**Background**

Plants that load machine tools from pallet racks need one handling robot to serve racks and machines on both sides of an aisle. The loads are too heavy and too far apart for a robot standing in one place. We want a heavy six-axis robot arm that travels on its own floor track. Volume is 600 a year.

**Goals**

- Carry 210 kg, gripper included, with its centre up to 300 mm ahead of the tool flange and 150 mm off the flange's axis.
- Reach 2,655 mm from the upright axis to the wrist centre, and turn a full circle.
- Travel at least 3.7 m at 1.3 m/s or more; slew at 100°/s or more.
- Return to a taught position within 0.3 mm.
- Draw 2.5 kW on average over a working cycle.

**Constraints**

- Tool flange: ISO 9409-1-125-6-M10.
- Supply: 400 V three-phase, from a separate control cabinet.
- The gripper needs air through a 10 mm hose, 24 V and six signals.
- Floor strip: 7.5 m by 1.35 m, concrete, up to 10 mm out of level.
- The arm's mounting face is at most 350 mm above the floor.
- Installed mass is at most 3.6 t.
- Fitters must be able to step on the track bed.
- Protection: IP54.
- Safety to ISO 10218-1. If control is lost at full load and speed, the travel and the three main axes must still be stopped mechanically.

The maker has machining, sheet-metal, welding, plastics, paint and assembly shops, and regular suppliers of castings, forgings, extrusions, gears, springs, drives and electronics.

---

## What 210 kg does at full stretch

The load weighs 2,060 N. Its centre lies √(515² + 150²) = 536 mm from the wrist centre, as the flange stands 215 mm ahead of it.

The upright axis is J1, the shoulder J2, the elbow J3 and the wrist J4 to J6. The shoulder sits 312 mm forward, the lower arm is 1,075 mm long, and the forearm is 1,280 mm long and 225 mm above the elbow axis. With J2 leaning 76° forward, the reach is 312 + 1,075 sin 76° + 1,300 = 2,655 mm.

Link masses are estimates until the castings are weighed.

| Axis | Demand | Lasting rating |
|---|---|---|
| J2 | 5,930 load + about 5,200 links = 11,100 N m | 5,300 |
| J3 | 2,060 × 1.836 = 3,780 + about 1,370 links = 5,150 N m | 4,900 |
| J5 | 2,060 × 0.536 = 1,100 N m, plus the hand | 1,360 |
| J6 | 2,060 × 0.15 = 310 N m | 735 |

J2 needs help, and J3 has nothing to spare. These two facts shape the arm.

## Choices that the load and the floor settle

| Question | Chosen | Alternative | Why it loses |
|---|---|---|---|
| Shoulder torque | Spring balancer | Counterweight | 6,160 N m at 0.8 m needs 785 kg, which breaks the mass limit |
| Wrist motors | Behind the elbow, with three concentric shafts | At the wrist | Three 14 kg motors at 1.3 m add about 540 N m to J3 |
| Travel drive | Rack and pinion | Ball screw | At 1.3 m/s a 40 mm lead turns at 1,950 rpm; a 63 mm screw 4 m long whips near 800 |
| J1 end stop | Lever thrown from side to side | Fixed stop | A fixed stop and its dog leave less than a full circle |
| Rails | On the beams' outer sides | On top | They would take the place of the walkway |

## Springs that carry half the shoulder's load

The balancer swings between two ears on the turret and pulls on the lower arm's heel, 175 mm from J2. Three nested springs give 108 N/mm together. At full reach they are compressed by 332 mm and pull with 36 kN on a 172 mm lever, or 6,160 N m. That leaves J2 about 5,000 N m. With the arm only about 40° forward the springs lag behind the load, and J2 holds about 5,300 N m, its whole lasting rating. The force falls to 16 kN with the arm upright, so the heel is pinned there.

The price is stress: the inner spring sees about 790 MPa. The springs are therefore shot peened, and their life must be proved.

## A lower arm that must not twist

J1's peak torque can reach the lower arm as twist. Near the upper end of the cable channel, the section is 137 × 218 mm with 12 mm walls, which enclose about 24,000 mm² beside the channel. As a closed box it sees 12,000 N m / (2 × 24,000 mm² × 12 mm) = 21 MPa; slit open, it would see about 380 MPa. The cable channel therefore has its own floor and sides. Corners, core holes and hub ribs see more than this average.

The forearm is a tube of about 172 mm outside and 14 mm wall near its root, where holding the load gives about 15 MPa.

## Drives from floor to flange

- **Track:** a 40 N m motor, a 10:1 gearbox and a 72 mm pinion give 9,000 N after losses. 1.5 m/s needs 3,980 rpm of the motor's 4,000. A jack screw slides the gearbox to set backlash.
- **J1:** 22:110 teeth and a 37.3:1 hollow reducer give 186.5:1. The stretched arm has about 3,300 kg m², so 12,000 N m peak reaches 100°/s in about 0.5 s.
- **J2, J3:** 30 N m motors on the axes, through 210:1 and 201:1.
- **J4 to J6:** 12 N m motors, 40:60 spur pairs, then 100:1, 100:1 and 67:1. J6's drive crosses J5 through mitre gears and a spur pair. The necks behind its small mitre gears are only 13.4 mm thick, so they have 2 mm corner radii.

J5's reducer is backed by a roller bearing on a pin in the yoke's other leg. The inner ring's rib stands 0.5 mm off the rollers, so the reducer alone locates the yoke along the axis.

## A bed that fits the strip

Beams of 5,670 mm, less a 1,325 mm carriage and 115 mm of buffer and striker at each end, leave 4,115 mm of travel from buffer to buffer. The four runner blocks stand 620 mm apart along the track. A tilting moment of about 13 kN m and the 19 kN of weight above them put roughly 20 kN on the worst block, against its 94 kN rating. Rails, blocks and racks bear on milled ledges. Jack screws can lift the bed 12 mm. The M16 × 225 anchor rods are bonded in once the bed is level; over a 10 mm low spot they still go about 115 mm into the floor.

## Stops that spend themselves

- **Track:** two 2.5 kJ buffers at each end face 3.9 kJ.
- **J1:** the lever bends at 12.8 kN m through 32°, which takes 7.2 kJ.
- **J2:** a steel cup folds at 215 kN over 28 mm: 6.0 kJ against 5.1.
- **J3:** 135 kN over 18 mm: 2.4 kJ against 2.2.

Lever and cups are replaced after an overrun.

## How 600 a year are made

Sand casting suits the large hollow shapes at this volume. Machined faces carry 3 mm of stock, and cores need openings.

| Pieces | Material | Process |
|---|---|---|
| Base, turret, lower arm, balancer case, wrist housing and yoke | Ductile iron | Sand cast, milled |
| Elbow housing, forearm | Aluminium A356, T6 | Sand cast, milled; light, for J3's sake |
| Beams, ties, rail bars | S355 | Sawn and welded; rail seats milled after welding |
| Carriage and drive plates | S235 | Plasma-cut, machined |
| Track pinion, and spur gears except J1's pinion | 16MnCr5 | Turned, hobbed, case hardened |
| Drive shafts, tool flange | 42CrMo4 | Turned; shafts splined and ground |
| Balancer springs | Spring steel | Hot coiled, peened |
| Tread plates, 7,200 a year | Aluminium 5052 | Punched and embossed |
| Encoder caps, 4,200 a year in two sizes | PA6-GF30 | Injection moulded |
| Brackets, flat covers | S235, S355 | Laser-cut; most brackets bent |

Motors, reducers, J1's pinion, mitre gears, bearings, rails, racks, buffers, cable chain and hose retractor are bought.

## Cables through a turning arm

The harness rises through J1's hollow centre. Two posts hold it 500 mm apart, so 185° twists it by 370° a metre; its cables bear 400. The air hose in it is twisted beyond what is usual for its size and needs a life test. The tool hose runs over the forearm, and a retractor with 350 mm of stroke keeps it drawn in.

## Building and servicing it

1. Weld, mill and level the bed; fit rails, carriage, drive and chain.
2. Build turret, J1 reducer and base upside down on a bench, then bolt them to the carriage.
3. Add J2, the lower arm and the preloaded balancer.
4. Add elbow, forearm with nested shafts, and the shimmed wrist.
5. Lay the harness, fill with grease and set the axis zeros.

The arm's encoder batteries sit in the base's rear panel. Grease nipples are outside.

## Check against the brief

The model doesn't yet have the changes that this section calls for before release: it still has J3's 201:1 reducer, the 30 N m motors on J2 and J3, the elbow's stop cups and harness bracket and the track motor in their present places, and the elbow's blend not yet thickened.

| Target | Verdict |
|---|---|
| 210 kg at the stated centre | Missed for a lasting hold with forearm and load stretched out level: J3 is about 5% over, and J2 is at its limit about 40° forward. Short stops are within J3's 12,000 N m peak. Before release, J3 must take J2's 210:1 reducer, which bears 6,000 N m, and both axes a stronger motor, still to be sized. That gives J3 about 850 N m to spare and J2 about 700 for the heavier elbow, whose stop cups must move outward round the larger reducer |
| Reach 2,655 mm, full circle | Turn met, 370°. Reach missed between J1 100° and 145°: the track motor limits J2 to 45°, so reach is 2,372 mm. Before release, the motor must lie flat on a right-angle gearbox, below the arm's sweep; its new place is to be worked out, and may cost some of the 415 mm of spare travel |
| Travel 3.7 m at 1.3 m/s | Met: 4,115 mm, 1.5 m/s |
| Slew 100°/s | Met: 120°/s |
| 0.3 mm; 2.5 kW; IP54 | To be tested |
| Tool flange, 400 V, gripper supply | Met: six M10 on a 125 mm circle; 400 V motors fed from the cabinet; 10 mm hose, 24 V at 1 A and six signals |
| Floor strip | Met: 6.6 × 1.2 m, cable tray included |
| Mounting face 350 mm | Met: 300 mm, 312 mm fully jacked |
| Floor 10 mm out of level | Met by the jacks: 12 mm. The anchors' hold at 115 mm depth is to be tested |
| Mass 3.6 t | About 3,230 kg estimated, 12% over my own 2,890 kg budget; to be weighed |
| Step-on bed | Met over the bearers, with 4 mm tread plates and raised bars; the plates' outer 80 mm overhang and are to be load tested |
| ISO 10218-1, mechanical stops | Missed for J1 and J2 until the track motor is lowered: between J1 100° and 145°, an overrun of either with the arm far forward would strike it before the axis meets its stop. At the stops of J1 to J3 the energy sums hold only with the drives cut: J1's, still pushing at its peak, would add 6.7 kJ over the lever's 32°. The stop circuit must be shown to cut them in time, or lever and cups made stronger, and the sums redone for the new elbow and motors; to be crash tested, J3 also where base, turret or balancer stands before its cup. The rest of the standard is to be assessed with the control cabinet |

Trade-offs I accept:

- J3 has its whole range only with the lower arm about 38° forward.
- Turret, balancer case and yoke have thick places that may shrink in casting, so first castings are sectioned, and feeders and chills corrected until they are sound.

I don't accept the elbow's blend under the J4 motor: it works close to the alloy's fatigue limit, and a crack there would drop forearm and load. It must be thickened before release; by how much is to be worked out together with J3's larger reducer, as J4's plugs and leads pass just above both. Its life is to be tested, and J2's new motor must carry the extra metal.

Two more points stay open. Reaching over backward asks up to about 6,600 N m of J2, above its lasting rating and its reducer's 6,000 N m; the controller must bar that reach at full load, so that the arm turns on J1 instead. An overrun at J3's far end also bends the harness bracket, which must be moved clear.

design.py (build123d, millimetres) builds the pieces and their assembly, and ends with product, the parts list, where each made piece names the folder of its shop programs. Its other words: bodies: what moves as one, the first standing still; joins: how the copies of a body hold; joints: a tree, each at 0 in the pose drawn; stops: copies that meet at the end of a range; loops: pins that close a linkage; couples: gears, screws, belts and cables; followers: pushed along until they touch; springs: their two ends; order: each copy with the way it comes from, and how far; show: about six seconds of the product at work; stands: false if it is held, hung or bolted down; mounted: what a wall, door or bench holds; pushed: stays until it is moved on; yearly: how many are made in a year; spec: the ratings, loads, sizes and flows of such a product; drives: what moves each axis; tools: tool points with their payload; harnesses: wires and cables with their ends, holds and runs, cut to length. Part 1 of 6:

FILE: design.py
"""Heavy six-axis robot, 210 kg payload and 2,655 mm reach, on a floor track."""

from collections import defaultdict, namedtuple
from contextlib import contextmanager
from functools import cache, wraps
from itertools import accumulate
from math import acos, atan2, cos, degrees, hypot, pi, radians, sin, sqrt, tan

from build123d import *


def polar(radius, angle):
    return radius * cos(radians(angle)), radius * sin(radians(angle))


def ring(diameter, count, start=0):
    return tuple(polar(diameter / 2, start + 360 * k / count) for k in range(count))


def grid(us, vs):
    return tuple((u, v) for u in us for v in vs)


def oblong(u0, u1, v0, v1, radius=0):
    return [(u, v, radius) if radius else (u, v) for u, v in ((u0, v0), (u1, v0), (u1, v1), (u0, v1))]


def facing(way, x=0, y=0, z=0, turned=0):
    """The face through a point that looks along way; its first axis is y on faces that look along x, else x."""
    normal = Vector(*[float(way[0] + "1") * (axis == way[1]) for axis in "xyz"])
    first = Vector(0, 1, 0) if way[1] == "x" else Vector(1, 0, 0)
    return Plane((x, y, z), x_dir=first.rotate(Axis((0, 0, 0), normal), turned), z_dir=normal)


def behind(at):
    """The same face seen from its other side."""
    return Plane(at.origin, x_dir=at.x_dir, z_dir=-at.z_dir)


def radial(at, radius, angle, height=0):
    """The face that looks outward from the plane's normal."""
    return Plane(at.location * Rot(0, 0, angle) * Pos(radius, 0, height) * Rot(0, 90, 0))


def tangent(at, radius, angle, side, back):
    """The face that looks along a circle about the plane's normal, either way, from so far behind that angle."""
    return Plane(at.location * Rot(0, 0, angle) * Pos(radius, -side * back) * Rot(-90 * side, 0, 0))


# A screw joint: at is the mouth of the threads and looks toward the heads; grip is what the screws clamp.
Bolts = namedtuple("Bolts", "at spots m length grip")
# Dowels stand half in each piece; at is the face that they are pressed into.
Dowels = namedtuple("Dowels", "at spots d length")

# ---------------------------------------------------------------- sizes

STOCK = 3  # machining stock on castings
DRAFT = 1.5
EDGE = 0.5  # chamfer on turned edges
LEAD = 1  # lead-in of milled seats
PLAY = 0.04  # off the diameter of a pilot or pin
DRILL_POINT, TWIST_POINT = 0.18, 0.3  # heights of a 140 and a 118 degree point, in diameters
DISC_WIDTH = 8
MARK = 4  # diameter of the dimples that mark an axis's zero
# The servo gears are finish hobbed and given a thin case, which moves their flanks little
BACKLASH = 0.07  # off each tooth
RACK_BACKLASH = 0.12  # the slow track pinion stays as it is case hardened, and its jack screw takes up the play
TIGHT = 0.012  # interference of a bearing on its journal or in its seat
HUB_TIGHT = 0.03  # interference of a keyed pinion on its shaft
SPLINE_TIGHT = 0.06  # interference of a pressed spline, on its major diameter
PLATE_TIGHT = 0.1  # interference of the seal plate in its milled seat
SEAT_PLAY = 0.06  # on a seat over 120 across, which is milled round and not bored
END_PLAY = 0.2  # off the length of the cable tube's flange

MOUNT_HEIGHT = 300
SHOULDER_OFFSET, SHOULDER_HEIGHT = 312, 670
LOWER_ARM, ELBOW_OFFSET, FOREARM, FLANGE_REACH = 1075, 225, 1280, 215
LEAN_BACK, ELBOW_FOLD = 48, -59
WORLD = Location()
MOUNT = Pos(0, 0, MOUNT_HEIGHT)
ARM = MOUNT * Pos(0, SHOULDER_OFFSET, SHOULDER_HEIGHT) * Rot(LEAN_BACK, 0, 0)
ELBOW = ARM * Pos(0, 0, LOWER_ARM) * Rot(ELBOW_FOLD, 0, 0)
WRIST = ELBOW * Pos(0, FOREARM, ELBOW_OFFSET)

# Ball bearings (bore, outside, width) and splines (teeth of module 1)
BEARINGS = {6004: (20, 42, 12), 6005: (25, 47, 12), 6908: (40, 62, 12), 6912: (60, 85, 13)}
CIRCLIPS = {42: (44.5, 1.75, 4.1), 62: (65, 2, 5.5), 85: (88.5, 3, 7.2)}  # DIN 472, by bore: groove, thickness, width
CLIP_COLLAR = 6  # of a seat, behind its bearing
J4_SPLINE, J5_SPLINE, J6_SPLINE = 56, 36, 16
SPLINE_LENGTH, HUB_LENGTH = 18, 30
MITRE_NECK, NECK_COVE = 13.4, 2  # a small mitre gear overhangs its shaft's neck, which lies just under the spline's root and has round corners
NEEDLE_SEAT = 26 - 2 * TIGHT  # N6, for a drawn cup HK2012

# Servo motors
Motor = namedtuple("Motor", "name side flange spigot circle m shaft shaft_length key length cap bearing o_ring look")
MAIN_MOTOR = Motor("Main motor", 174, 18, 114.3, 200, 12, 35, 70, 10, 225, 55, 6908, 120, -1)
TRACK_MOTOR = MAIN_MOTOR._replace(name="Track motor", length=282, o_ring=0, look=1)
WRIST_MOTOR = Motor("Wrist motor", 130, 12, 110, 145, 8, 24, 50, 8, 185, 45, 6005, 116, -1)
MOTOR_SPIGOT, KEY_HEIGHT, KEYWAY_DEPTH = 4, 3, 3.3  # keys to DIN 6885
SHAFT_SHOULDER = 7
SOCKET_STAND, SOCKET_SIDES, BRAKE_SOCKET_HEIGHT = 30, (8, -16, 32), 52
CAP_WALL, CAP_SKIRT, CAP_DOME, CAP_DRAFT = 2.5, 16, 0.66, 3
MAGNET_DIAMETER, MAGNET_HEIGHT, HOLDER_DIAMETER, HOLDER_HEIGHT, HOLDER_STEM = 6, 3, 12, 8, 8
BOARD_DIAMETER, BOARD_THICKNESS, BOARD_POST, BOARD_HOLES = 56, 1.6, 8, ring(46, 2, 90)

# Cycloidal reducers: the case's face lies on z = 0, its spigot below, and the output face at z = height
Reducer = namedtuple("Reducer", "name outside flange waist spigot spigot_length output height pilot bore case_bolts output_bolts")
J3_HUB_SCREWS = (*(polar(110, group + 14.5 * k) for group in (-38, 82, 202) for k in range(-3, 4)),
                 *(polar(84, -38 + 22 * k) for k in (-1, 0, 1)))
J1_REDUCER = Reducer("J1 reducer", 480, 80, 480, 400, 15, 370, 87, 200, 140,
                     (ring(444, 20, 9), 12, 70, 48), (ring(300, 18, 10), 16, 60, 36))
J2_REDUCER = Reducer("J2 reducer", 370, 38, 326, 320, 40, 280, 80, 170, 60,
                     (ring(348, 20, 9), 12, 60, 38), (ring(224, 24), 16, 160, 136))
J3_REDUCER = Reducer("J3 reducer", 325, 44, 282, 276, 45, 250, 65, 130, 60,
                     (ring(304, 16, 11.25), 12, 70, 44), (J3_HUB_SCREWS, 16, 100, 77))
J4_REDUCER = Reducer("J4 reducer", 222, 44, 222, 180, 25, 176, 73, 0, 72,
                     (ring(202, 12, 15), 10, 50, 30), (ring(152, 12, 15), 10, 40, 22))
J5_REDUCER = Reducer("J5 reducer", 222, 40, 222, 180, 22, 150, 40, 0, 60,
                     (ring(202, 12, 15), 8, 70, 55), (ring(118, 12, 15), 10, 70, 54))
J6_REDUCER = Reducer("J6 reducer", 180, 38, 180, 140, 8, 124, 43, 63, 44,
                     (ring(162, 12, 15), 8, 40, 28), (tuple(polar(51, 60 * k + aside) for k in range(1, 6) for aside in (-11, 11)), 10, 25, 9))

# Grease enters each main reducer on the motor's side, crosses the gearing, and leaves through this place of the output face
DRAINS, DRAIN_BORE = {J1_REDUCER: (150, 0), J2_REDUCER: polar(94, -97.5), J3_REDUCER: polar(78, -99)}, 10
DRAIN_SEAL = 12.7, 18, 1.5  # bonded seal M12

# Static seals: an O-ring is squeezed 20 to 23%, a flat gasket 20%
O_RING_CORD, GROOVE_WIDTH, GROOVE_DEPTH = 3, 4, 2.3
PORT_O_RING, TUBE_O_RING, FOREARM_O_RING, WRIST_O_RING, KNUCKLE_O_RING, COVER_O_RING = 6, 75, 170, 110, 98, 182  # bores
GASKET, GASKET_FITTED, PLUG_SEAL = 1, 0.8, 1

# Track
TRACK_X, TRACK_END, MODULE_LENGTH = 55, 3220, 1890
MODULES = [TRACK_END - MODULE_LENGTH * (k + 0.5) for k in range(3)]
BEAM_OFFSET, BEAM_WIDTH, BEAM_HEIGHT, BEAM_WALL, BEAM_CORNER = 260, 220, 120, 8, 16
PAD_DIAMETER, PAD_HEIGHT = 90, 10
PAD_BOSS, JACK_TIP, JACK_SCREW = 38, 25, (20, 80)  # anchors and robot press the jack's whole tip onto the solid boss with 65 kN, 235 MPa
TIE_LENGTH, TIE_WIDTH, TIE_HEIGHT, TIE_PITCH = 1190, 180, 40, 900
TIE_TOP = PAD_HEIGHT + TIE_HEIGHT
BEAM_Z, BEAM_TOP = TIE_TOP + BEAM_HEIGHT / 2, TIE_TOP + BEAM_HEIGHT
TIES = [TRACK_END - TIE_PITCH * k for k in range(1, 7)]
END_TIE_LENGTH, END_TIE_Y, END_FOOT = 2 * BEAM_OFFSET + BEAM_WIDTH, TRACK_END + 40, 45  # its feet stand in line with the beams
FOOT_OFFSET, FOOT_WIDTH, FOOT_HEIGHT, ANCHORS = 545, 80, 25, (-60, 60)
BEARER_OFFSET, BEARER_WIDTH, BEARER_HEIGHT, BEARER_WALL = 220, 180, 40, 3
TREAD_OFFSET, TREAD_WIDTH, TREAD_LENGTH, TREAD_THICKNESS = 250, 280, MODULE_LENGTH / 2 - 1, 4
TREAD_PITCH, TREAD_COLUMNS, TREAD_ROWS = 54, 5, 17  # raised bars at 45 degrees, with others turned the other way between them
TREAD_BAR, TREAD_RISE = (38, 5), 2  # a bar's flat top, and its height
TREADS = -MODULE_LENGTH / 4, MODULE_LENGTH / 4  # two plates lie on each bearer
TREAD_HOLE, TREAD_SLOT = 5.8, 10  # each plate has holes at one end and slots at the other, for the aluminium's growth
TRAY_END, TRAY_LENGTH, TRAY_WIDTH, TRAY_HEIGHT, TRAY_THICKNESS = 2760, 6000, 260, 40, 3
TRAY = Pos(0, TRAY_END - TRAY_LENGTH / 2, TIE_TOP) * Rot(0, 0, 90)
RAIL_WIDTH, RAIL_HEIGHT, RAIL_PITCH, RAIL_Z = 45, 38, 105, 120  # profile rail size 45, ISO 12090
RAIL_BAR_WIDTH, RAIL_BAR_THICKNESS, RAIL_BAR_DROP, RAIL_LEDGE = 70, 25, 8, 6
RAIL_SEAT = BEAM_WIDTH / 2 + RAIL_BAR_THICKNESS - RAIL_LEDGE
BLOCK_HEIGHT, BLOCK_WIDTH, BLOCK_LENGTH, BLOCK_SPAN, BLOCK_PORT = 60, 120, 170, 620, 75
LEG_Y, LEG_LENGTH, LEG_THICKNESS, LEG_LEDGE = 200, 800, 30, 5
LEG_OFFSET = BEAM_OFFSET + RAIL_SEAT + BLOCK_HEIGHT
RACK_MODULE, RACK_TEETH, RACK_SIDE, TRACK_PINION_TEETH = 3, 200, 29, 24
RACK_LENGTH, RACK_GAP = pi * RACK_MODULE * RACK_TEETH, 0.2  # whole pitches, so that each joint lies in the middle of a tooth gap
RACKS = [MODULES[1] - RACK_LENGTH * k for k in (-1, 0, 1)]
END_THICKNESS, BUFFER_POST = 30, 104
BUFFER_SIZE, BUFFER_BODY, BUFFER_LENGTH, BUFFER_STROKE = 64, 135, 100, 75  # hydraulic, with its body through the post; length is what stands out in front
STRIKER_WIDTH, STRIKER_HEIGHT, STRIKER_THICKNESS, STRIKER_EDGE = 80, 45, 15, 14
TRACK_START = TRACK_END - len(MODULES) * MODULE_LENGTH
CARRIAGE_HALF, CARRIAGE_REAR, CARRIAGE_FRONT, CARRIAGE_THICKNESS = 550, -675, 650, 29
CARRIAGE_NOTCH = 200, -330  # the plate's rear left is cut away to this corner, and the drive plate lies under the notch
CARRIAGE_HOLE, DRIVE_WINDOW = 490, (-150, 200, -385, -255, 40)  # both lie under the base
CARRIAGE_SPARES = grid([TRACK_X - 425, TRACK_X + 425], [585, 630]) + grid([TRACK_X + 425], [-610, -655])  # open tapped holes at the corners
DRIVE_PLATE, DRIVE_PLATE_THICKNESS = (-520, 380, CARRIAGE_REAR, -215), 25
DRIVE_TOP = MOUNT_HEIGHT - CARRIAGE_THICKNESS
TRACK_RANGE = [TRACK_START + BUFFER_LENGTH + STRIKER_THICKNESS - DRIVE_PLATE[2], TRACK_END - BUFFER_LENGTH - STRIKER_THICKNESS - CARRIAGE_FRONT]
BUFFER_SEAT = facing("+z", 0, DRIVE_TOP - BEAM_Z, END_THICKNESS)
DRIVE_X, DRIVE_Y, DRIVE_TURN = -406, -500, -74
GEARBOX_HEIGHT, GEARBOX_DIAMETER, GEARBOX_PILOT, GEARBOX_SHAFT = 265, 140, 110, 40
MESH_TRAVEL, MESH_SCREW = 3, (10, 70)  # the gearbox slides toward the rack, and a jack screw sets the backlash
MESH_SEAT = facing("-x", DRIVE_PLATE[0], DRIVE_Y, DRIVE_TOP - DRIVE_PLATE_THICKNESS / 2)
RACK_X = DRIVE_X + RACK_MODULE * TRACK_PINION_TEETH / 2
RACK_HOLE = 15  # from the pitch line
RACK_BAR_WIDTH, RACK_BAR_THICKNESS, RACK_LEDGE, RACK_BAR_X = 100, 12, 4, RACK_X + 55
RACK_Z = BEAM_TOP + RACK_BAR_THICKNESS
CHAIN_WIDTH, CHAIN_HEIGHT, CHAIN_PITCH, CHAIN_CAMBER, CHAIN_START = 200, 108, 91, 6.4, (-760, 344)
CHAIN_CHEEK, CHAIN_EYE, CHAIN_TONGUE, CHAIN_TIE, CHAIN_BUNDLE = 14, 38, CHAIN_HEIGHT / 2 - 15, 25, 42
UPPER_LINKS, BEND_LINKS, LOWER_LINKS = 15, 6, 15  # the bend's radius is 200; at the ends of travel, six upper links or one and a half lower ones are left
CHAIN_HEADINGS = ([180 - CHAIN_CAMBER] * UPPER_LINKS + [360 - (180 + CHAIN_CAMBER) * k / (BEND_LINKS + 1) for k in range(BEND_LINKS, 0, -1)]
                  + [360] * LOWER_LINKS)
CHAIN_PINS = list(accumulate((polar(CHAIN_PITCH, heading) for heading in CHAIN_HEADINGS), lambda a, b: (a[0] + b[0], a[1] + b[1]), initial=CHAIN_START))
ANCHOR_LENGTH, ANCHOR_WIDTH = 100, 250  # the chain's fixed end, screwed to the tray
ANCHOR_BOLTS = Bolts(facing("+z", 0, round(CHAIN_PINS[-1][0]) + 55, TIE_TOP), grid([-113, 113], [-25, 25]), 8, 20, 8 + TRAY_THICKNESS)
RAIL_BOLTS = Bolts(facing("-x", -RAIL_SEAT, 0, RAIL_Z - BEAM_Z), grid([RAIL_PITCH * (k + 0.5) for k in range(-9, 9)], [0]), 12, 35, 21)
RACK_BOLTS = Bolts(facing("+z", RACK_X + RACK_HOLE - RACK_BAR_X, 0, RACK_BAR_THICKNESS), grid([0], range(-875, 876, 125)), 8, 30, 20)
TREAD_BOLTS = Bolts(facing("+z", z=BEARER_HEIGHT / 2), grid([-57, 51], [-456, 456]), 5, 10, TREAD_THICKNESS)
BLOCK_BOLTS = Bolts(facing("+z", z=BLOCK_HEIGHT), grid([-40, 40], [-50, 50]), 12, 45, LEG_THICKNESS)
LEG_SCREWS = range(-340, 341, 170)
LEG_BOLTS = Bolts(facing("+z", TRACK_X, LEG_Y, DRIVE_TOP), grid([s * (LEG_OFFSET + LEG_THICKNESS / 2) for s in (-1, 1)], LEG_SCREWS), 12, 40, 17)
DRIVE_PLATE_BOLTS = Bolts(facing("+z", z=DRIVE_TOP), grid([-480, -345, 345], [-245, -300]) + grid([240, 345], [-610]) + grid([345], [-430]), 16, 35, 12)
STRIKER_BOLTS = [Bolts(facing(look, TRACK_X + side * BEAM_OFFSET, y, DRIVE_TOP + rise / 2), grid([-28, 28], [0]), 10, 35, STRIKER_THICKNESS)
                 for side in (-1, 1) for look, y, rise in (("+y", CARRIAGE_FRONT, CARRIAGE_THICKNESS), ("-y", DRIVE_PLATE[2], -DRIVE_PLATE_THICKNESS))]
GEARBOX_BOLTS = Bolts(facing("+z", DRIVE_X, DRIVE_Y, DRIVE_TOP), ring(165, 4, 45), 10, 35, 15)
KEEPER_DIAMETER, KEEPER_BOLTS = 54, Bolts(facing("-z", z=RACK_Z + 1 - DRIVE_TOP), [(0, 0)], 10, 25, 5)
CHAIN_BRACKET_BOLTS = Bolts(facing("+z", TRACK_X, -625, DRIVE_TOP), grid([-70, 70], [0]), 8, 20, 5)
CHAIN_BOLTS = CHAIN_BRACKET_BOLTS._replace(at=facing("-z", 0, CHAIN_START[0] + 30, DRIVE_TOP + CHAIN_BRACKET_BOLTS.grip))
LUBRICATOR_BOLTS = Bolts(facing("+z", -405, -622, DRIVE_TOP), grid([98, 120], [0]), 6, 16, 5)
DISTRIBUTOR_BOLTS = Bolts(facing("+z", -140, -600, DRIVE_TOP), grid([-28, 28], [0]), 6, 50, 40)
LUBRICATOR_OUTLET, DISTRIBUTOR_REACH, DISTRIBUTOR_PORTS = (85, 0, 66), 52, grid([-12, 12], [12, 28])

# Grease lines from the distributor to the runner blocks and the rack
LINE_DIAMETER, LINE_CLIP_EYE = 6, (12, 5)
LINE_DROPS, LINE_HOLE, RACK_NOZZLE = ((TRACK_X - 490, -362), (TRACK_X + 445, -250)), 22, (RACK_X, -408)  # through the drive plate and the carriage plate
DECK_CLIP_BOLTS = Bolts(facing("+z", z=MOUNT_HEIGHT), grid([300], [-545, -575]), 6, 10, 2)
LEG_CLIP_BOLTS = DECK_CLIP_BOLTS._replace(at=facing("+z", z=LEG_THICKNESS), spots=grid([-240, 240], [80]))
LEG_PORTS = grid([s * (BLOCK_SPAN / 2 + BLOCK_PORT) for s in (-1, 1)], [0])  # over the ports in the blocks' outer end caps

# Base and J1
BASE_HALF, BASE_FOOT, BASE_RADIUS, BASE_TOP, BASE_WALL = 305, 48, 262, 258, 12
BASE_DECK = 42  # its thickness under the J1 reducer
BOX_X, BOX_HALF, BOX_REAR, BOX_TOP = 20, 240, -463, 246
PANEL = facing("-y", BOX_X, BOX_REAR, 135)
PANEL_SIZE, PANEL_WINDOW, PANEL_THICKNESS = (466, 206), (410, 150, 20), 5
PANEL_FACE = PANEL.offset(GASKET_FITTED + PANEL_THICKNESS)
SOCKETS, SOCKET_SPANS = grid([-150, -85], [0]), {"power": 130, "signal": 103}  # between the screws of housing sizes 24 B and 16 B
SOCKET_SCREWS = {kind: grid([-16, 16], [-span / 2, span / 2]) for kind, span in SOCKET_SPANS.items()}
SOCKET_WINDOWS = {kind: (36, span - 19) for kind, span in SOCKET_SPANS.items()}
SOCKET_HEIGHT, GLAND_LENGTH, HOOD_GLAND = 28, 50, Plane(Pos(0, -22, 58) * Rot(0, 40, 0))
CODING_PINS = {"power": (-11, 34), "signal": (11, 34)}  # each hood has a hole for the pin of its own socket only
BATTERY_AT, BATTERY_WINDOW = (50, -5), (84, 84)
AIR_INLET, EARTH_STUD, LOCK_WASHER = (175, -10), (5, 62), 0.7
Nut = namedtuple("Nut", "m across height")
EARTH_NUT, TRAY_NUT, MESH_NUT, LOCK_NUT, UNION_NUT = Nut(6, 10, 5.2), Nut(8, 13, 6.8), Nut(10, 16, 8.4), Nut(20, 30, 18), Nut(20, 30, 10)  # ISO 4032 and ISO 4035
BUFFER_NUT = Nut(BUFFER_SIZE, 75, 12)
EARTH_RING = LOCK_WASHER + EARTH_NUT.height  # the earth wire's terminal lies between two nuts
BED_EARTH = Bolts(facing("-z", 113, ANCHOR_BOLTS.at.origin.Y + 90, TIE_TOP + TRAY_THICKNESS), [(0, 0)], 6, 20, TRAY_THICKNESS)  # the welded bed's stud
FLOOR_WALL, FLOOR_OPENING, FLOOR_COVER = 10, 430, (480, 2)  # the base's cast floor, and the cover of its opening
FLOOR_BOLTS = Bolts(facing("-z"), ring(456, 12, 15), 6, 12, FLOOR_COVER[1] + GASKET_FITTED)
BASE_BOLTS = Bolts(Plane.XY, grid([-278, 278], [-265, -195, 195, 265]), 20, 70, 44)
BASE_DOWELS = Dowels(Plane.XY, grid([-282, 282], [140]), 20, 40)
PANEL_BOLTS = Bolts(PANEL, grid([-220, 0, 220], [-90, 90]), 6, 16, PANEL_THICKNESS + GASKET_FITTED)
SOCKET_BOLTS = Bolts(PANEL_FACE, tuple((u + a, b) for (u, _), spots in zip(SOCKETS, SOCKET_SCREWS.values()) for a, b in spots), 4, 10, 5)
BATTERY_BOLTS = Bolts(PANEL_FACE, tuple((BATTERY_AT[0] + a, BATTERY_AT[1] + b) for a, b in grid([-49, 49], [-40, 40])), 4, 10, 5)
TUBE_DIAMETER, TUBE_BORE, TUBE_FLANGE, TUBE_GROOVE, TUBE_LENGTH = 80, 68, (110, 8), 15, 196
LINER_WALL, LINER_BELL = 1.5, 12  # two plastic liners meet in the tube, each with a bell mouth
LINER_BARB, LINER_CATCH, LINER_RAMP = 0.5, 25, 4  # each snaps into a groove that begins so far within the tube
LINER_SLITS, LINER_SLIT = 12, (40, 1.2, 0.6)  # they part the wall under the barb into strips that bend
J1_BUNDLE, BOOT_WALL, BOOT_HEIGHT = 36, 2.5, 30  # a rubber boot closes the tube's top round the sleeved harness
J1_DRAIN = Bolts(facing("+x", 248, 0, 230), [(0, 0)], 12, 12, DRAIN_SEAL[2])
J1_MODULE, J1_WHEEL_TEETH, J1_PINION_TEETH = 2.5, 110, 22
J1_WHEEL_Z, J1_WHEEL_WIDTH, J1_WHEEL_BORE = 377, 26, 96
J1_WHEEL_BOLTS = Bolts(facing("+z", z=J1_WHEEL_Z), ring(118, 6), 8, 30, 16)

# Turret
J1_FACE = facing("-z", z=BASE_TOP + J1_REDUCER.height)
J1_SEAT = facing("+z", J1_MODULE * (J1_WHEEL_TEETH + J1_PINION_TEETH) / 2, 0, 490)
J2_FACE = facing("-x", -35, SHOULDER_OFFSET, SHOULDER_HEIGHT)
J2_SEAT = facing("+x", 50, SHOULDER_OFFSET, SHOULDER_HEIGHT)
TURRET_RADIUS, TURRET_PARTING, TURRET_TOP, SHOULDER_RADIUS = 282, 385, 437, 202
# The J2 ring stands on a cored box as wide as itself, whose foot flares out in sections (height, left x, right x, rear y, front y)
STRUT_SIDES, STRUT_WALL, STRUT_CORE_HOLE, STRUT_CORE_AT = (-32, 61), 22, 36, (140, 478)
SHOULDER_LUG_CORE = 272, 886  # cores out the lug on top of the ring
STRUT_OUTLINE = [(72, 390), (304, 390), (458, 534), (150, 720), (92, 540, 120)]
STRUT_ROOM = [(106, 455, 14), (168, 440, 20), (194, 406, 14), (278, 406, 14), (336, 464, 9), (235, 478, 80), (168, 510, 60), (122, 570, 8)]
STRUT_FOOT = [(396, -64, 96, 62, 316), (412, -46, 78, 66, 331), (436, -36, 66, 72, 355), (470, -28, 57, 88, 384)]
TRUNNION_X, TRUNNION_Y, TRUNNION_Z = -165, -240, 678
EAR_GAP, EAR_THICKNESS = 178, 40
EAR_FACES = [facing(way, TRUNNION_X + side * (EAR_GAP + EAR_THICKNESS), TRUNNION_Y, TRUNNION_Z) for way, side in (("-x", -1), ("+x", 1))]
FORK_PAD = facing("-x", EAR_FACES[0].origin.X, 60, 395)  # for the fork-lift bracket
FORK_HOLES, EAR_HOLES = grid([-125, -85, 85, 125], [-11, 15]), grid([170, 230, 290], [215])
PIN_DIAMETER, PIN_HEAD, PIN_HEAD_HEIGHT, BUSH_DIAMETER, BUSH_LENGTH = 40, 96, 10, 44, 25
TRUNNION_PIN, HEEL_PIN = 65, 160  # the heel pin goes through both cheeks of its fork
PIN_SCREWS = ring(72, 4, 45)
TURRET_BRACKET_REACH = 148
TURRET_BRACKET_BOLTS = Bolts(facing("-x", TRUNNION_X - EAR_GAP - EAR_THICKNESS, 188, 482), grid([-14, 14], [22]), 8, 16, 5)

# Lower arm: sections (height, outer x, inner x, rear y, front y)
ARM_SECTIONS = [(30, -268, -123, -135, 160), (160, -296, -119, -62, 240), (300, -320, -118, -14, 276), (460, -326, -124, 0, 248),
                (620, -323, -146, -10, 200), (780, -303, -166, -54, 164), (920, -277, -187, -108, 146), (1050, -264, -192, -150, 152)]
ELBOW_BLEND = [(-20, 760, 12), (-20, 1040, 12), (-176, 1022, 14), (-98, 878, 150), (-44, 760, 12)]  # sweeps the beam's back into the elbow hub
ARM_PARTING, ARM_WALL, ARM_CORNER = -230, 12, 26
SHOULDER_HUB_RADIUS, SHOULDER_HUB_WIDTH, ELBOW_HUB_RADIUS, ELBOW_HUB_WIDTH = 180, 160, 176, 85
J3_FACE = facing("-x", -120)
SHOULDER_HUB = facing("-x", J2_FACE.origin.X - J2_REDUCER.height)
ELBOW_HUB = facing("-x", J3_FACE.origin.X - J3_REDUCER.height, 0, LOWER_ARM)
HUBS = {J2_REDUCER: SHOULDER_HUB, J3_REDUCER: ELBOW_HUB}
HUB_PLUGS = {reducer: J1_DRAIN._replace(at=hub.offset(reducer.output_bolts[-1]), spots=[DRAINS[reducer]]) for reducer, hub in HUBS.items()}
HUB_SEAT, ELBOW_DISH = 290, 128  # the machined part of each hub's inner face, and the recess within the elbow's screws
HEEL_RADIUS, HEEL_ANGLE, HEEL_BOSS, HEEL_SLOT = 175, 172, 56, 46
HEEL = polar(HEEL_RADIUS, HEEL_ANGLE)
HEEL_FACE = facing("-x", -275, *HEEL)
COVER_FACE = facing("-x", -329, 120, 575, 79)
COVER_SIZE, CHANNEL_LENGTH, CHANNEL_WIDTH = (262, 176), 500, 76
CHANNEL_DEPTH = 44  # the cable channel has its own floor and sides, so that the arm stays a closed box
ARM_EARTH = Bolts(COVER_FACE.offset(-CHANNEL_DEPTH - 1), [(185, 20)], 6, 10, LOCK_WASHER + 1)
CHANNEL_CLIP, CHANNEL_CLIP_EYE = 30, (24, 17)  # holds the harness in the middle of the channel, clear of its sides
CHANNEL_CLIP_BOLTS = DECK_CLIP_BOLTS._replace(at=COVER_FACE.offset(-CHANNEL_DEPTH), spots=[(0, -22)])
ARM_CORE_HOLE, ARM_CORE_HOLES = 44, [(141, 467), (99, 683)]
COVER_BOLTS = Bolts(COVER_FACE, grid([-117, 117], [-72, 72]), 6, 12, 3)
CLAMP_SPAN, CLAMP_HEIGHT, CLAMP_WIDTH, CLAMP_FOOT = 34, 32, 50, 37
CLAMP_FACES = [facing("-x", -312, 175, 190), facing("-x", -292, 88, 872, 24)]
CLAMP_SCREWS = grid([-42, 42], [-13, 13])
CLAMP_BOLTS = [Bolts(at, CLAMP_SCREWS, 6, 10, 2) for at in CLAMP_FACES]
ARM_BOSSES = [(-331, 240, 330), (-330, 40, 390), (-320, 0, 720), (-298, -38, 850)]  # tapped for dress-pack brackets

# Balancer, along its own z from the trunnions toward the heel
DRUM_RADIUS, DRUM_REAR, DRUM_FRONT, DRUM_WALL, DRUM_MOUTH = 152, -245, 225, 11, 264
DRUM_FOOT = 72, 98, -160, -95  # two cast feet under the drum: inner and outer x, rear and front z
HEAD_DIAMETER, HEAD_THICKNESS, HEAD_SPIGOT, LID_DIAMETER, LID_THICKNESS = 298, 20, 5, 172, 5
ROD_LENGTH, EYE_REACH, EYE_WIDTH, SPRING_PLATE = 497, 70, 40, (260, 20)
Spring = namedtuple("Spring", "wire outer coils")
OUTER_SPRING, INNER_SPRING, CORE_SPRING = Spring(25, 256, 6), Spring(20, 196, 8), Spring(15, 146, 11.5)
SPRING_FREE = 560  # together they press with 16 kN when the lower arm is upright, and 36 kN at full reach
SPRING_STEP = 5  # each spring's seats lie so much ahead of the next larger one's, and the steps centre them
GUIDE_SEAT = 2 * SPRING_STEP + 3
HEEL_POINT = (ARM * Pos(TRUNNION_X, *HEEL)).position
TRUNNION_POINT = (MOUNT * Pos(TRUNNION_X, TRUNNION_Y, TRUNNION_Z)).position
BALANCER = Plane(TRUNNION_POINT, x_dir=(1, 0, 0), z_dir=HEEL_POINT - TRUNNION_POINT).location
ROD_REAR = (HEEL_POINT - TRUNNION_POINT).length - EYE_REACH - ROD_LENGTH
SPRING_LENGTH = DRUM_FRONT - HEAD_SPIGOT - ROD_REAR
HEAD_BOLTS = Bolts(facing("+z", z=DRUM_FRONT), ring(282, 10, 18), 8, 35, HEAD_THICKNESS)
LID_BOLTS = Bolts(facing("-z", z=DRUM_REAR), ring(136, 2), 6, 12, LID_THICKNESS)

# Elbow housing and forearm
J3_SEAT = facing("+x", 42)
ELBOW_PAD, ELBOW_PAD_HOLES = facing("-y", 19, -90, 58), grid([-11, 11], [-10, 10])  # tapped for dress-pack brackets
ELBOW_RADIUS, ELBOW_PARTING = 174, -92
ELBOW_RIB = 44  # under the gear case's front; it lies level with the drum's face and carries the J3 stop
GEARCASE_REAR, GEARCASE_FRONT, GEARCASE_HALF, GEARCASE_TOP = 65, 228, 142, 372
GEARCASE_BLEND = [(0, 140), (4, 172, 6), (48, 184, 70), (66, 224), (70, 224), (70, 130)]  # sweeps the gear case's back into the J3 drum, under the J4 motor
GEARCASE_WEB = oblong(66, 110, 70, 94)  # ties the J3 motor's block to the gear case's floor and to its rib
DRIVE_MODULE, DRIVE_WHEEL_TEETH, DRIVE_PINION_TEETH, DRIVE_WIDTH = 2, 60, 40, 20
DRIVE_CENTRES = DRIVE_MODULE * (DRIVE_WHEEL_TEETH + DRIVE_PINION_TEETH) / 2
WHEEL_Y = {"J4": 167, "J5": 123, "J6": 93}
WRIST_SEATS = {axis: facing("-y", polar(DRIVE_CENTRES, angle)[0], GEARCASE_REAR, ELBOW_OFFSET + polar(DRIVE_CENTRES, angle)[1])
               for axis, angle in (("J4", 135), ("J5", 45), ("J6", -45))}
FOREARM_BOLTS = Bolts(facing("+y", 0, GEARCASE_FRONT, ELBOW_OFFSET), ring(212, 12, 15), 12, 50, 26)  # two diameters of thread in the aluminium
FOREARM_WASHER = 13, 24, 2.5  # ISO 7089, 300 HV
FOREARM_DOWEL = Dowels(FOREARM_BOLTS.at, [(106, 0)], 8, 20)
FOREARM_FLANGE, FOREARM_RADIUS, FOREARM_WALL, FOREARM_PILOT = 120, 86, 14, 156
RING_SEATS, RING_HUB = (8, 10), 15  # depths of the bearing ring's flange in the elbow housing and the forearm, and its hub's length
RING_BOLTS = Bolts(behind(FOREARM_BOLTS.at.offset(RING_SEATS[1])), ring(137, 6), 6, 30, sum(RING_SEATS))
SEAL_PLATE_SEAT, SEAL_PLATE, J4_SEAL = 56, 12, (72, 100, 10)  # they close the J4 reducer's grease bath toward the elbow
J4_FACE = facing("+y", 0, -275)
FOREARM_END = facing("+y", 0, FOREARM + J4_FACE.origin.Y, ELBOW_OFFSET)
SHAFT_ENDS = {"J4": 970, "J5": 1030, "J6": 985}  # where the long shafts end
SHAFT_SIZES = {"J4": (60, 48, J4_SPLINE), "J5": (40, 28, J5_SPLINE), "J6": (20, 0, J6_SPLINE)}
SHAFT_BEARINGS = {"J4": 6912, "J5": 6908, "J6": 6004}
NEEDLE_Y = SHAFT_ENDS["J5"] + 34
BEARING_ROOM = 14  # in a wheel, for the next shaft's bearing
HOSE_PADS, HOSE_PAD_TOP, HOSE_DIAMETER = (560, 820), ELBOW_OFFSET + 92, 35
ELBOW_BRACKET_BOLTS = Bolts(facing("-x", 2 - GEARCASE_HALF, 160, 264, 8), grid([-18, 18], [0]), 8, 16, 6)
ELBOW_BRACKET_REACH = 206
RETRACTOR_BRACKET_BOLTS = Bolts(facing("+z", 10, 170, GEARCASE_TOP), grid([-68, 52], [-18, 18]), 8, 20, 8)
RETRACTOR_BRACKET_WIDTH = 160

# Hose retractor, about the seam of its case. The conduit is fast in the short leg, turns in the bay, and leaves by the long leg.
# A slider grips it there, and a spring round it pushes the slider back.
RETRACTOR_FLOOR, RETRACTOR_SEAM, RETRACTOR_WALL, RETRACTOR_RIM, RETRACTOR_HOOD = 410, 462, 4, 6, 40
RETRACTOR, RETRACTOR_DEPTH = ELBOW * Pos(0, 0, RETRACTOR_SEAM), RETRACTOR_SEAM - RETRACTOR_FLOOR
RETRACTOR_REAR, RETRACTOR_FRONT, RETRACTOR_SIDE, RETRACTOR_INLET = -584, 124, 258, -70
RETRACTOR_LEG = [(-42, RETRACTOR_REAR, 16), (76, RETRACTOR_REAR, 16), (62, RETRACTOR_FRONT, 24), (-62, RETRACTOR_FRONT, 24)]
RETRACTOR_BAY = [(0, RETRACTOR_REAR, 50), (RETRACTOR_SIDE, RETRACTOR_REAR, 130), (RETRACTOR_SIDE, RETRACTOR_INLET, 50), (140, RETRACTOR_INLET, 50), (0, -260, 50)]
RETRACTOR_FINS, FIN_WIDTH, FIN_HEIGHT = (-40, 48), 24, 60  # they guard the rail's end, and go on under the case as runners
RETRACTOR_CLIPS = [(119, RETRACTOR_REAR, -90), (220, -546, -45), (RETRACTOR_SIDE, -430, 0), (RETRACTOR_SIDE, -270, 0)]  # x, y, and the way each looks
RETRACTOR_HINGES = [(-50, -250), (-60, 80)]
CONDUIT_Z, CONDUIT_SPAN, INLET_BOX = -10, 210, (150, 240, -120, RETRACTOR_INLET)
SLIDER_Y, SLIDER_LENGTH, SLIDER_WIDTH, SLIDER_PLAY, RETRACTOR_STROKE = -440, 50, 60, 0.3, 350
SLIDE_RAIL = [(-9, 0), (9, 0), (9, 4), (15, 4), (15, 8), (-15, 8), (-15, 4), (-9, 4)]
RETURN_SPRING, RETURN_FREE = Spring(3.5, 56, 26), 640  # 0.4 N/mm: it pulls the conduit back with 55 N at rest and 200 N paid out
RETURN_SEATS = SLIDER_Y + SLIDER_LENGTH, RETRACTOR_FRONT - 14  # the conduit within the spring keeps it from buckling
RETURN_LENGTH = RETURN_SEATS[1] - RETURN_SEATS[0]
TRUMPET_DIAMETER, TRUMPET_NECK, TRUMPET_BORE, TRUMPET_END = 96, 62, 48, 230

# Wrist
WRIST_FACE = facing("-y", 0, J4_FACE.origin.Y + J4_REDUCER.height)
NECK_RADIUS, NECK_BORE, CARTRIDGE_PILOT, CARTRIDGE_SEAT, CARTRIDGE_NOSE, CARTRIDGE_SPIGOT = 52, 43, 96, 24, 90, 6
# Each mitre gear's distance is set at assembly: by a pack of DIN 988 shims, drawn as one ring, and at the cartridge by two spacers ground to suit
SHIM, CARTRIDGE_SPACER, MITRE_BACKLASH = 1, 1.8, 0.05
BEARING_FLOAT = 0.5  # J5 is located by its reducer alone: in the bearing opposite, which shares the tilting moment, the inner ring's rib stands so far off the rollers
YOKE_BEARING, YOKE_ROLLERS = (50, 80, 16), (20, 7.5, 8)  # NJ 1010: bore, outside and width; count, diameter and length
KNUCKLE_LEFT, KNUCKLE_RIGHT, KNUCKLE_PILOT = -67, 52, 92
YOKE_PIN, YOKE_PIN_END, YOKE_SEAL = 55, -44.5, (55, 80, 7)  # the hollow pin on which the yoke's left leg turns in the knuckle
J5_FACE = facing("+x", 79)
J6_FACE = facing("+y", 0, 152)
BEVEL_MODULE, LARGE_BEVEL, SMALL_BEVEL = 2.5, 30, 20
SMALL_BEVEL_BACK, LARGE_BEVEL_BACK = 49, 93  # mounting distances
SIDE_MODULE, SIDE_TEETH, SIDE_WIDTH = 2.5, 46, 16
LAY_Y = SIDE_MODULE * SIDE_TEETH
SIDE_FLOOR, SIDE_RIM, SIDE_RADIUS = -110, -143, 74
SIDE_SEAT, SIDE_COVER, SIDE_PORTS = -65, 6, grid([0], [-45, 45])
SIDE_BEARINGS = SIDE_SEAT - SHIM, SIDE_FLOOR + SHIM + BEARINGS[6004][2]
RETAINER_BOLTS = {y: Bolts(facing("-x", SIDE_FLOOR, y, 0, 90), grid([-34, 34], [0]), 6, 10, 3) for y in (0, LAY_Y)}
SIDE_BOLTS = Bolts(facing("-x", SIDE_RIM, LAY_Y / 2), tuple((s * (LAY_Y / 2 + u), v) for s in (-1, 1) for u, v in (polar(68, a) for a in (-90, -30, 30, 90))),
                   6, 16, SIDE_COVER + GASKET_FITTED)
J5_COVER, J5_COVER_ROOM = 24, 9
WRIST_HOSE_HEIGHT, WRIST_HOSE_LEAN, WRIST_HOSE_TURN, OUTLET_GLAND = 36, 15, -40, (24, 84)
WRIST_CLAMP_BOLTS = Bolts(facing("+z", *polar(50, WRIST_HOSE_TURN), J5_COVER, WRIST_HOSE_TURN - 90), grid([-28, 28], [0]), 6, 20, 13)  # on the J5 cover
TOOL_CIRCLE, TOOL_RIM, TOOL_PILOT, TOOL_PILOT_DEPTH, TOOL_DOWEL = 125, 160, 80, 9, 10  # ISO 9409-1-125-6-M10
FLANGE_DOWEL, J6_PLUG_SEAT = Dowels(Plane.XY, [(48, 0)], 8, 20), 3  # both from the J6 reducer's output face
TOOL_THICKNESS = FLANGE_REACH - J6_FACE.origin.Y - J6_REDUCER.height

# Ranges of the main axes from their zeros. The hard stops a little beyond them take an overrun at full load and speed
# by yielding, and are replaced after it
J1_RANGE, J2_RANGE, J3_RANGE, OVERTRAVEL = (-185, 185), (-60, 76), (-80, 232), 1
# The track motor stands within the arm's sweep. While J1 is between 100 and 145 degrees, an interference zone in the controller's
# safe position check keeps J2 from leaning more than 45 degrees forward; the lower arm would meet the motor at 52.
# J1, 7.2 kJ: a dog under the turret throws a lever from side to side, which lets J1 pass half a turn.
# The lever then bends over a lug of the base at 12.8 kN m, by 32 of the 45 degrees for which its horn stays on the dog.
J1_DOG = [(370, 264, 50, 340, 33), (260, 267, 24, 337, 10)]  # sections: height, inner radius and half width, outer radius and half width
LEVER_SEAT, LEVER_LENGTH, LEVER_WIDTH, LEVER_THICKNESS, LEVER_HEAD = facing("+x", 264, 0, 92), 242, 60, 40, 84
LEVER_SWING, LEVER_REST, LEVER_LUG = 27, 120, 142
LEVER_BUSH, LEVER_SOCKET = 40, 40  # the bush stands so deep in the base and takes the shear; its screw only keeps it there
LEVER_BOLTS = Bolts(LEVER_SEAT.offset(-LEVER_SOCKET), [(0, 0)], 12, 110, LEVER_SOCKET + LEVER_THICKNESS + 10)
# J2, 5.1 kJ, and J3, 2.2 kJ: a lug on the lower arm strikes a steel cup end on, which folds against a cast seat.
Cup = namedtuple("Cup", "diameter length wall m screw")
J2_CUP, J3_CUP = Cup(50, 80, 4, 8, 20), Cup(38, 34, 3.2, 6, 16)  # 215 kN over 28 mm, and 135 kN over 18 mm
J2_STOP_AXIS, J2_STOP_RADIUS, J2_LUG_ARC = facing("+x", -82, SHOULDER_OFFSET, SHOULDER_HEIGHT), 226, 18
J2_LUG_ANGLE = -90 + J2_RANGE[1] + OVERTRAVEL + J2_LUG_ARC / 2
J2_STOPS = [tangent(J2_STOP_AXIS, J2_STOP_RADIUS, J2_LUG_ANGLE - end - side * (OVERTRAVEL + J2_LUG_ARC / 2), side, J2_CUP.length) for end, side in zip(J2_RANGE, (-1, 1))]
J3_STOP_AXIS, J3_STOP_RADIUS, J3_LUG_ARC, J3_LUG_ANGLE = facing("+x", -146), 192, 10, -90
J3_STOPS = [tangent(J3_STOP_AXIS, J3_STOP_RADIUS, J3_LUG_ANGLE - end - side * (OVERTRAVEL + J3_LUG_ARC / 2), side, J3_CUP.length) for end, side in zip(J3_RANGE, (-1, 1))]
J3_SEAT_ANGLE, J3_SEAT_ARC = J3_LUG_ANGLE + 180 - sum(J3_RANGE) / 2, 360 - (J3_RANGE[1] - J3_RANGE[0]) - 2 * OVERTRAVEL - J3_LUG_ARC
J3_SEAT_ROOT = J3_FACE.origin.X - J3_STOP_AXIS.origin.X - J3_CUP.diameter / 2  # the seat's fillet reaches up to the cups

# Grease inlet and outlet of each chamber, and the main reducers' inlets: (face, depth of the passage)
GREASE_PORTS = {
    "turret": [(facing("+z", -110, -40, TURRET_TOP - 4), 26), (facing("+x", J2_SEAT.origin.X - 13, SHOULDER_OFFSET + 149, SHOULDER_HEIGHT), 28)],
    "elbow": [(facing("+x", GEARCASE_HALF - 1, 150, z), 24) for z in (200, 250)] + [(facing("-y", 4, -88, 4), 26)],
    "forearm": [(radial(FOREARM_END, 114, angle, -35), 28) for angle in (90, -90)],
    "knuckle": [(facing("-x", 3 - NECK_RADIUS, -78), 12)],  # outlet of the J5 bath, whose inlet is in the J5 cover
    "yoke": [(facing("+x", J5_FACE.origin.X + 1, LAY_Y + 10), 52)],  # inlet of the J6 bath, whose outlet is in the reducer's output face
}

# Where the harness is tied; each bracket's tongue points along its face's first axis
TIE_TONGUE, TIE_RISE, TIE_THICKNESS = 75, 14, 3
TIE_SEATS = {
    "turret": [facing("+z", -165, 185, 409, 105), facing("+z", -75, -220, 409, -105), facing("+x", EAR_FACES[1].origin.X + STOCK, -235, 585, -65), facing("+z", 118, 203, 409, 90)],
    "elbow": [facing("+x", GEARCASE_HALF, 185, 130, 180)],
}
LEAD_DIAMETER, LEAD_CLIP_EYE = 12, (15, 8)  # a clip on the gear case's slanted side keeps J4's leads clear of the J3 lug
LEAD_CLIP_BOLTS = DECK_CLIP_BOLTS._replace(at=Plane((-104, 125, 148.4), x_dir=(0, -1, 0), z_dir=(-104, 0, -20)), spots=[(0, 0)])
# Two posts hold the harness upright on the J1 axis, 500 mm apart: 185 degrees twist it by 370 a metre, and its cables bear 400
POST_REACH, POST_LEG, POST_TIE = 86, 94, 80
POST_BOLTS = {casting: Bolts(at, grid([-12, 12], [0]), 8, 16, 5)
              for casting, at in (("base", facing("-z", 0, POST_REACH + J1_BUNDLE / 2, 192, 90)), ("turret", facing("+z", -53, 88, 532, -50)))}


def stop_bolts(at, cup):
    return Bolts(at, [(0, 0)], cup.m, cup.screw, cup.wall)


def stop_lug(angle, arc, inner, outer, back=0):
    """Corners, about the axis, of a lug whose flanks lie so far behind the two ends of the arc."""
    half = lambda reach: reach * tan(radians(arc / 2)) - back / cos(radians(arc / 2))
    return [(*tuple(Vector(reach, side * half(reach)).rotate(Axis.Z, angle))[:2], 4) for reach, side in ((inner, -1), (outer, -1), (outer, 1), (inner, 1))]


def tie_bolts(at):
    return Bolts(at, [(0, 0)], 8, 12, TIE_THICKNESS)


def hose_guide_bolts(y):
    return Bolts(facing("+z", 0, y, HOSE_PAD_TOP), grid([-36, 36], [0]), 6, 25, 13)


def motor_bolts(motor, seat):
    return Bolts(seat, ring(motor.circle, 4, 45), motor.m, {12: 35, 8: 25}[motor.m], motor.flange)


def case_bolts(reducer, at=Plane.XY):
    return Bolts(at, *reducer.case_bolts)


def output_bolts(reducer, at):
    return Bolts(at, *reducer.output_bolts)


def pin_bolts(at):
    return Bolts(at, PIN_SCREWS, 8, 20, PIN_HEAD_HEIGHT - 5)


# ---------------------------------------------------------------- features

PITCH = {3: 0.5, 4: 0.7, 5: 0.8, 6: 1, 8: 1.25, 10: 1.5, 12: 1.75, 16: 2, 20: 2.5, 24: 3}  # ISO 261 coarse

CLEAR = {3: 3.4, 4: 4.5, 5: 5.5, 6: 6.6, 8: 9, 10: 11, 12: 13.5, 16: 17.5, 20: 22, 24: 25}  # ISO 273
Cut = namedtuple("Cut", "kind at spots size depth core lead")
FEATURES = defaultdict(list)  # what is machined on each piece, for its programs
BUILDING, CUTTERS = [], []
FROM_FACE, TO_FACE = (Align.CENTER, Align.CENTER, Align.MIN), (Align.CENTER, Align.CENTER, Align.MAX)


def piece(make):
    """A piece is built once, and its machined features are kept under its function's name."""
    @cache
    @wraps(make)
    def built(*sizes):
        BUILDING.append((make.__name__, *sizes))
        part = make(*sizes)
        BUILDING.pop()
        return part
    return built


def keep(kind, at=Plane.XY, spots=((0, 0),), size=0, depth=0, core=0, lead=0):
    FEATURES[BUILDING[-1]].append(Cut(kind, at, tuple(spots), size, depth, core, lead))


def on(at, spots):
    return [at.location * Pos(u, v) for u, v in spots]


def outline(size):
    """A circle of that diameter, or a rectangle (length, width, corner radius)."""
    with BuildSketch() as shape:
        if not isinstance(size, tuple):
            Circle(size / 2)
        elif size[2] == size[1] / 2:
            SlotOverall(size[0], size[1])
        elif size[2]:
            RectangleRounded(*size)
        else:
            Rectangle(*size[:2])
    return shape.sketch


def figure(corners):
    """A polygon through (u, v) or (u, v, corner radius)."""
    with BuildSketch() as shape:
        points = [c[:2] for c in corners]
        leftward = sum(a[0] * b[1] - a[1] * b[0] for a, b in zip(points, points[1:] + points[:1])) > 0
        Polygon(*(points if leftward else points[::-1]), align=None)
        for u, v, radius in (c for c in corners if len(c) == 3):
            fillet(shape.vertices().sort_by_distance((u, v, 0))[0], radius)
    return shape.sketch


def spun(corners, at=Plane.XY):
    """A half section (radius, height, corner radius) revolved about the plane's normal."""
    with BuildPart() as solid:
        revolve(Plane.XZ * figure(corners), Axis.Z)
    return at.location * solid.part


@contextmanager
def machining():
    """The seats, holes and teeth within are taken out of the piece in one cut, which builds faster."""
    CUTTERS.append([])
    yield
    add(CUTTERS.pop(), mode=Mode.SUBTRACT)


def remove(*cutters):
    if CUTTERS:
        CUTTERS[-1] += cutters
    else:
        add(cutters, mode=Mode.SUBTRACT)


def sink(at, spots, section):
    remove(*[place * section for place in on(at, spots)])


def face(at, size, core=0, stock=STOCK + 1, spots=((0, 0),)):
    """Mills a pad down to the plane; core is the opening in its middle."""
    keep("face", at, spots, size, stock, core)
    remove(extrude([(place * outline(size)).face() for place in on(at, spots)], stock, dir=at.z_dir, mode=Mode.PRIVATE))


def bore(at, size, depth, core=0, lead=0, spots=((0, 0),)):
    """A milled bore or pocket; one with a lead-in chamfer is a seat."""
    if lead and size > 120:
        size += SEAT_PLAY
    keep("bore", at, spots, size, depth, core, lead)
    if lead:
        sink(at, spots, spun([(0, 0), (size / 2 + lead, 0), (size / 2, -lead), (size / 2, -depth), (0, -depth)]))
    else:
        remove(extrude([(place * outline(size)).face() for place in on(at, spots)], depth, dir=-at.z_dir, mode=Mode.PRIVATE))


def o_ring_groove(at, bore_d):
    """The face groove for an O-ring of that bore."""
    middle = bore_d + O_RING_CORD
    keep("groove", at, size=middle, depth=GROOVE_DEPTH, core=GROOVE_WIDTH)
    remove(spun(oblong((middle - GROOVE_WIDTH) / 2, (middle + GROOVE_WIDTH) / 2, -GROOVE_DEPTH, 0), at))


def drill(at, spots, d, depth, tip=DRILL_POINT):
    keep("drill", at, spots, d, depth)
    sink(at, spots, spun([(0, 0), (d / 2, 0), (d / 2, -depth), (0, -depth - tip * d)]))


def counterbore(at, spots, d, depth):
    keep("counterbore", at, spots, d, depth)
    sink(at, spots, Cylinder(d / 2, depth, align=TO_FACE, mode=Mode.PRIVATE))


def tap(at, spots, m, depth):
    """A coarse thread, drilled three pitches deeper."""
    keep("tap", at, spots, m, depth)
    d, deep = m - PITCH[m], depth + 3 * PITCH[m]
    sink(at, spots, spun([(0, 0), (m / 2, 0), (m / 2, -depth), (d / 2, -depth), (d / 2, -deep), (0, -deep - DRILL_POINT * d)]))


def ream(at, d, depth, spots=((0, 0),)):
    """A hole drilled and bored to H7, with a lead-in."""
    keep("ream", at, spots, d, depth, lead=EDGE)
    sink(at, spots, spun([(0, 0), (d / 2 + EDGE, 0), (d / 2, -EDGE), (d / 2, -depth), (0, -depth)]))


def tapped(bolts):
    tap(bolts.at, bolts.spots, bolts.m, round(bolts.length - bolts.grip + 2 * PITCH[bolts.m]))


def cleared(bolts, sunk=0):
    """Clearance holes, with the heads sunk so deep."""
    if sunk:
        counterbore(bolts.at.offset(bolts.grip + sunk), bolts.spots, 1.5 * bolts.m + 2, sunk)
    drill(bolts.at.offset(bolts.grip), bolts.spots, CLEAR[bolts.m], bolts.grip + 0.5)


def dowelled(pins, mate=False, slot=0):
    """Reamed holes for dowels, in the face that holds them or in its mate. With slot, the last is drawn out so far along x, and only clocks the piece."""
    at, spots = (behind(pins.at), [(u, -v) for u, v in pins.spots]) if mate else (pins.at, list(pins.spots))
    depth, width = pins.length / 2 + 2 * mate, pins.d + PLAY
    if slot:
        bore(at, (pins.d + slot, width, width / 2), depth, spots=[spots.pop()])
    if spots:
        ream(at, pins.d, depth, spots)


def rebate(at, length, width, depth):
    """A seat milled from end to end; its shoulder lies along the plane's first axis, and the seat on its right."""
    keep("rebate", at, [(0, -width / 2)], (length, width, 0), depth)
    extrude(at * figure(oblong(-length / 2 - 1, length / 2 + 1, -width, 0)), depth, dir=-at.z_dir, mode=Mode.SUBTRACT)


def zero_mark(at):
    """One of two dimples that face each other when their axis stands at zero"""
    keep("drill", at.offset(1), size=MARK, depth=1 + MARK / 2)
    remove(spun([(0, 1), (MARK / 2, 1), (MARK / 2, -MARK / 2), (0, -0.8 * MARK)], at))


def recess(at, bore_d, groove, width):
    """A groove in a turned bore; the plane is its far flank, and looks into the bore."""
    keep("recess", at, size=groove, depth=width, core=bore_d)
    add(spun(oblong(0, groove / 2, -width, 0), at), mode=Mode.SUBTRACT)


def circlip_groove(bore_d, end):
    groove, thickness, _ = CIRCLIPS[bore_d]
    recess(Plane.XY.offset(end), bore_d, groove, thickness + 0.15)


def back_faced(bolts, washer=0):
    """Holes drilled from the joint face of a flange, whose back a disc cutter faces for the heads."""
    inside = round(2 * hypot(*bolts.spots[0]) - (washer or 1.5 * bolts.m) - 2)
    keep("disc", behind(bolts.at), size=inside, depth=bolts.grip + DISC_WIDTH)
    add(spun(oblong(inside / 2, inside / 2 + 40, bolts.grip, bolts.grip + DISC_WIDTH), bolts.at), mode=Mode.SUBTRACT)
    drill(behind(bolts.at), bolts.spots, CLEAR[bolts.m], bolts.grip + 0.5)


def drafted(corners, at, above, below=0, edge=0):
    """A cast block that narrows to both sides of its parting plane, with rounded ends."""
    with BuildPart() as block:
        for reach, way in ((above, at.z_dir), (below, -at.z_dir)):
            if reach:
                extrude(at * figure(corners), reach, dir=way, taper=DRAFT)
                if edge:
                    fillet(block.faces().sort_by(Axis(at.origin, way))[-1].edges(), edge)
    return block.part


def slab(corners, at, start, end, edge=0):
    """An outline between two heights above a plane, with rounded edges."""
    with BuildPart() as block:
        extrude(at.offset(start) * figure(corners), end - start, dir=at.z_dir)
        if edge:
            ends = block.faces().filter_by(at)
            fillet([e for end_face in ends for e in end_face.edges()], edge)
    return block.part


def blend(casting, addition, radius):
    """Joins a body to the casting with a fillet all round."""
    before = casting.part
    add(addition)
    fillet(new_edges(before, addition, combined=casting.part), radius)
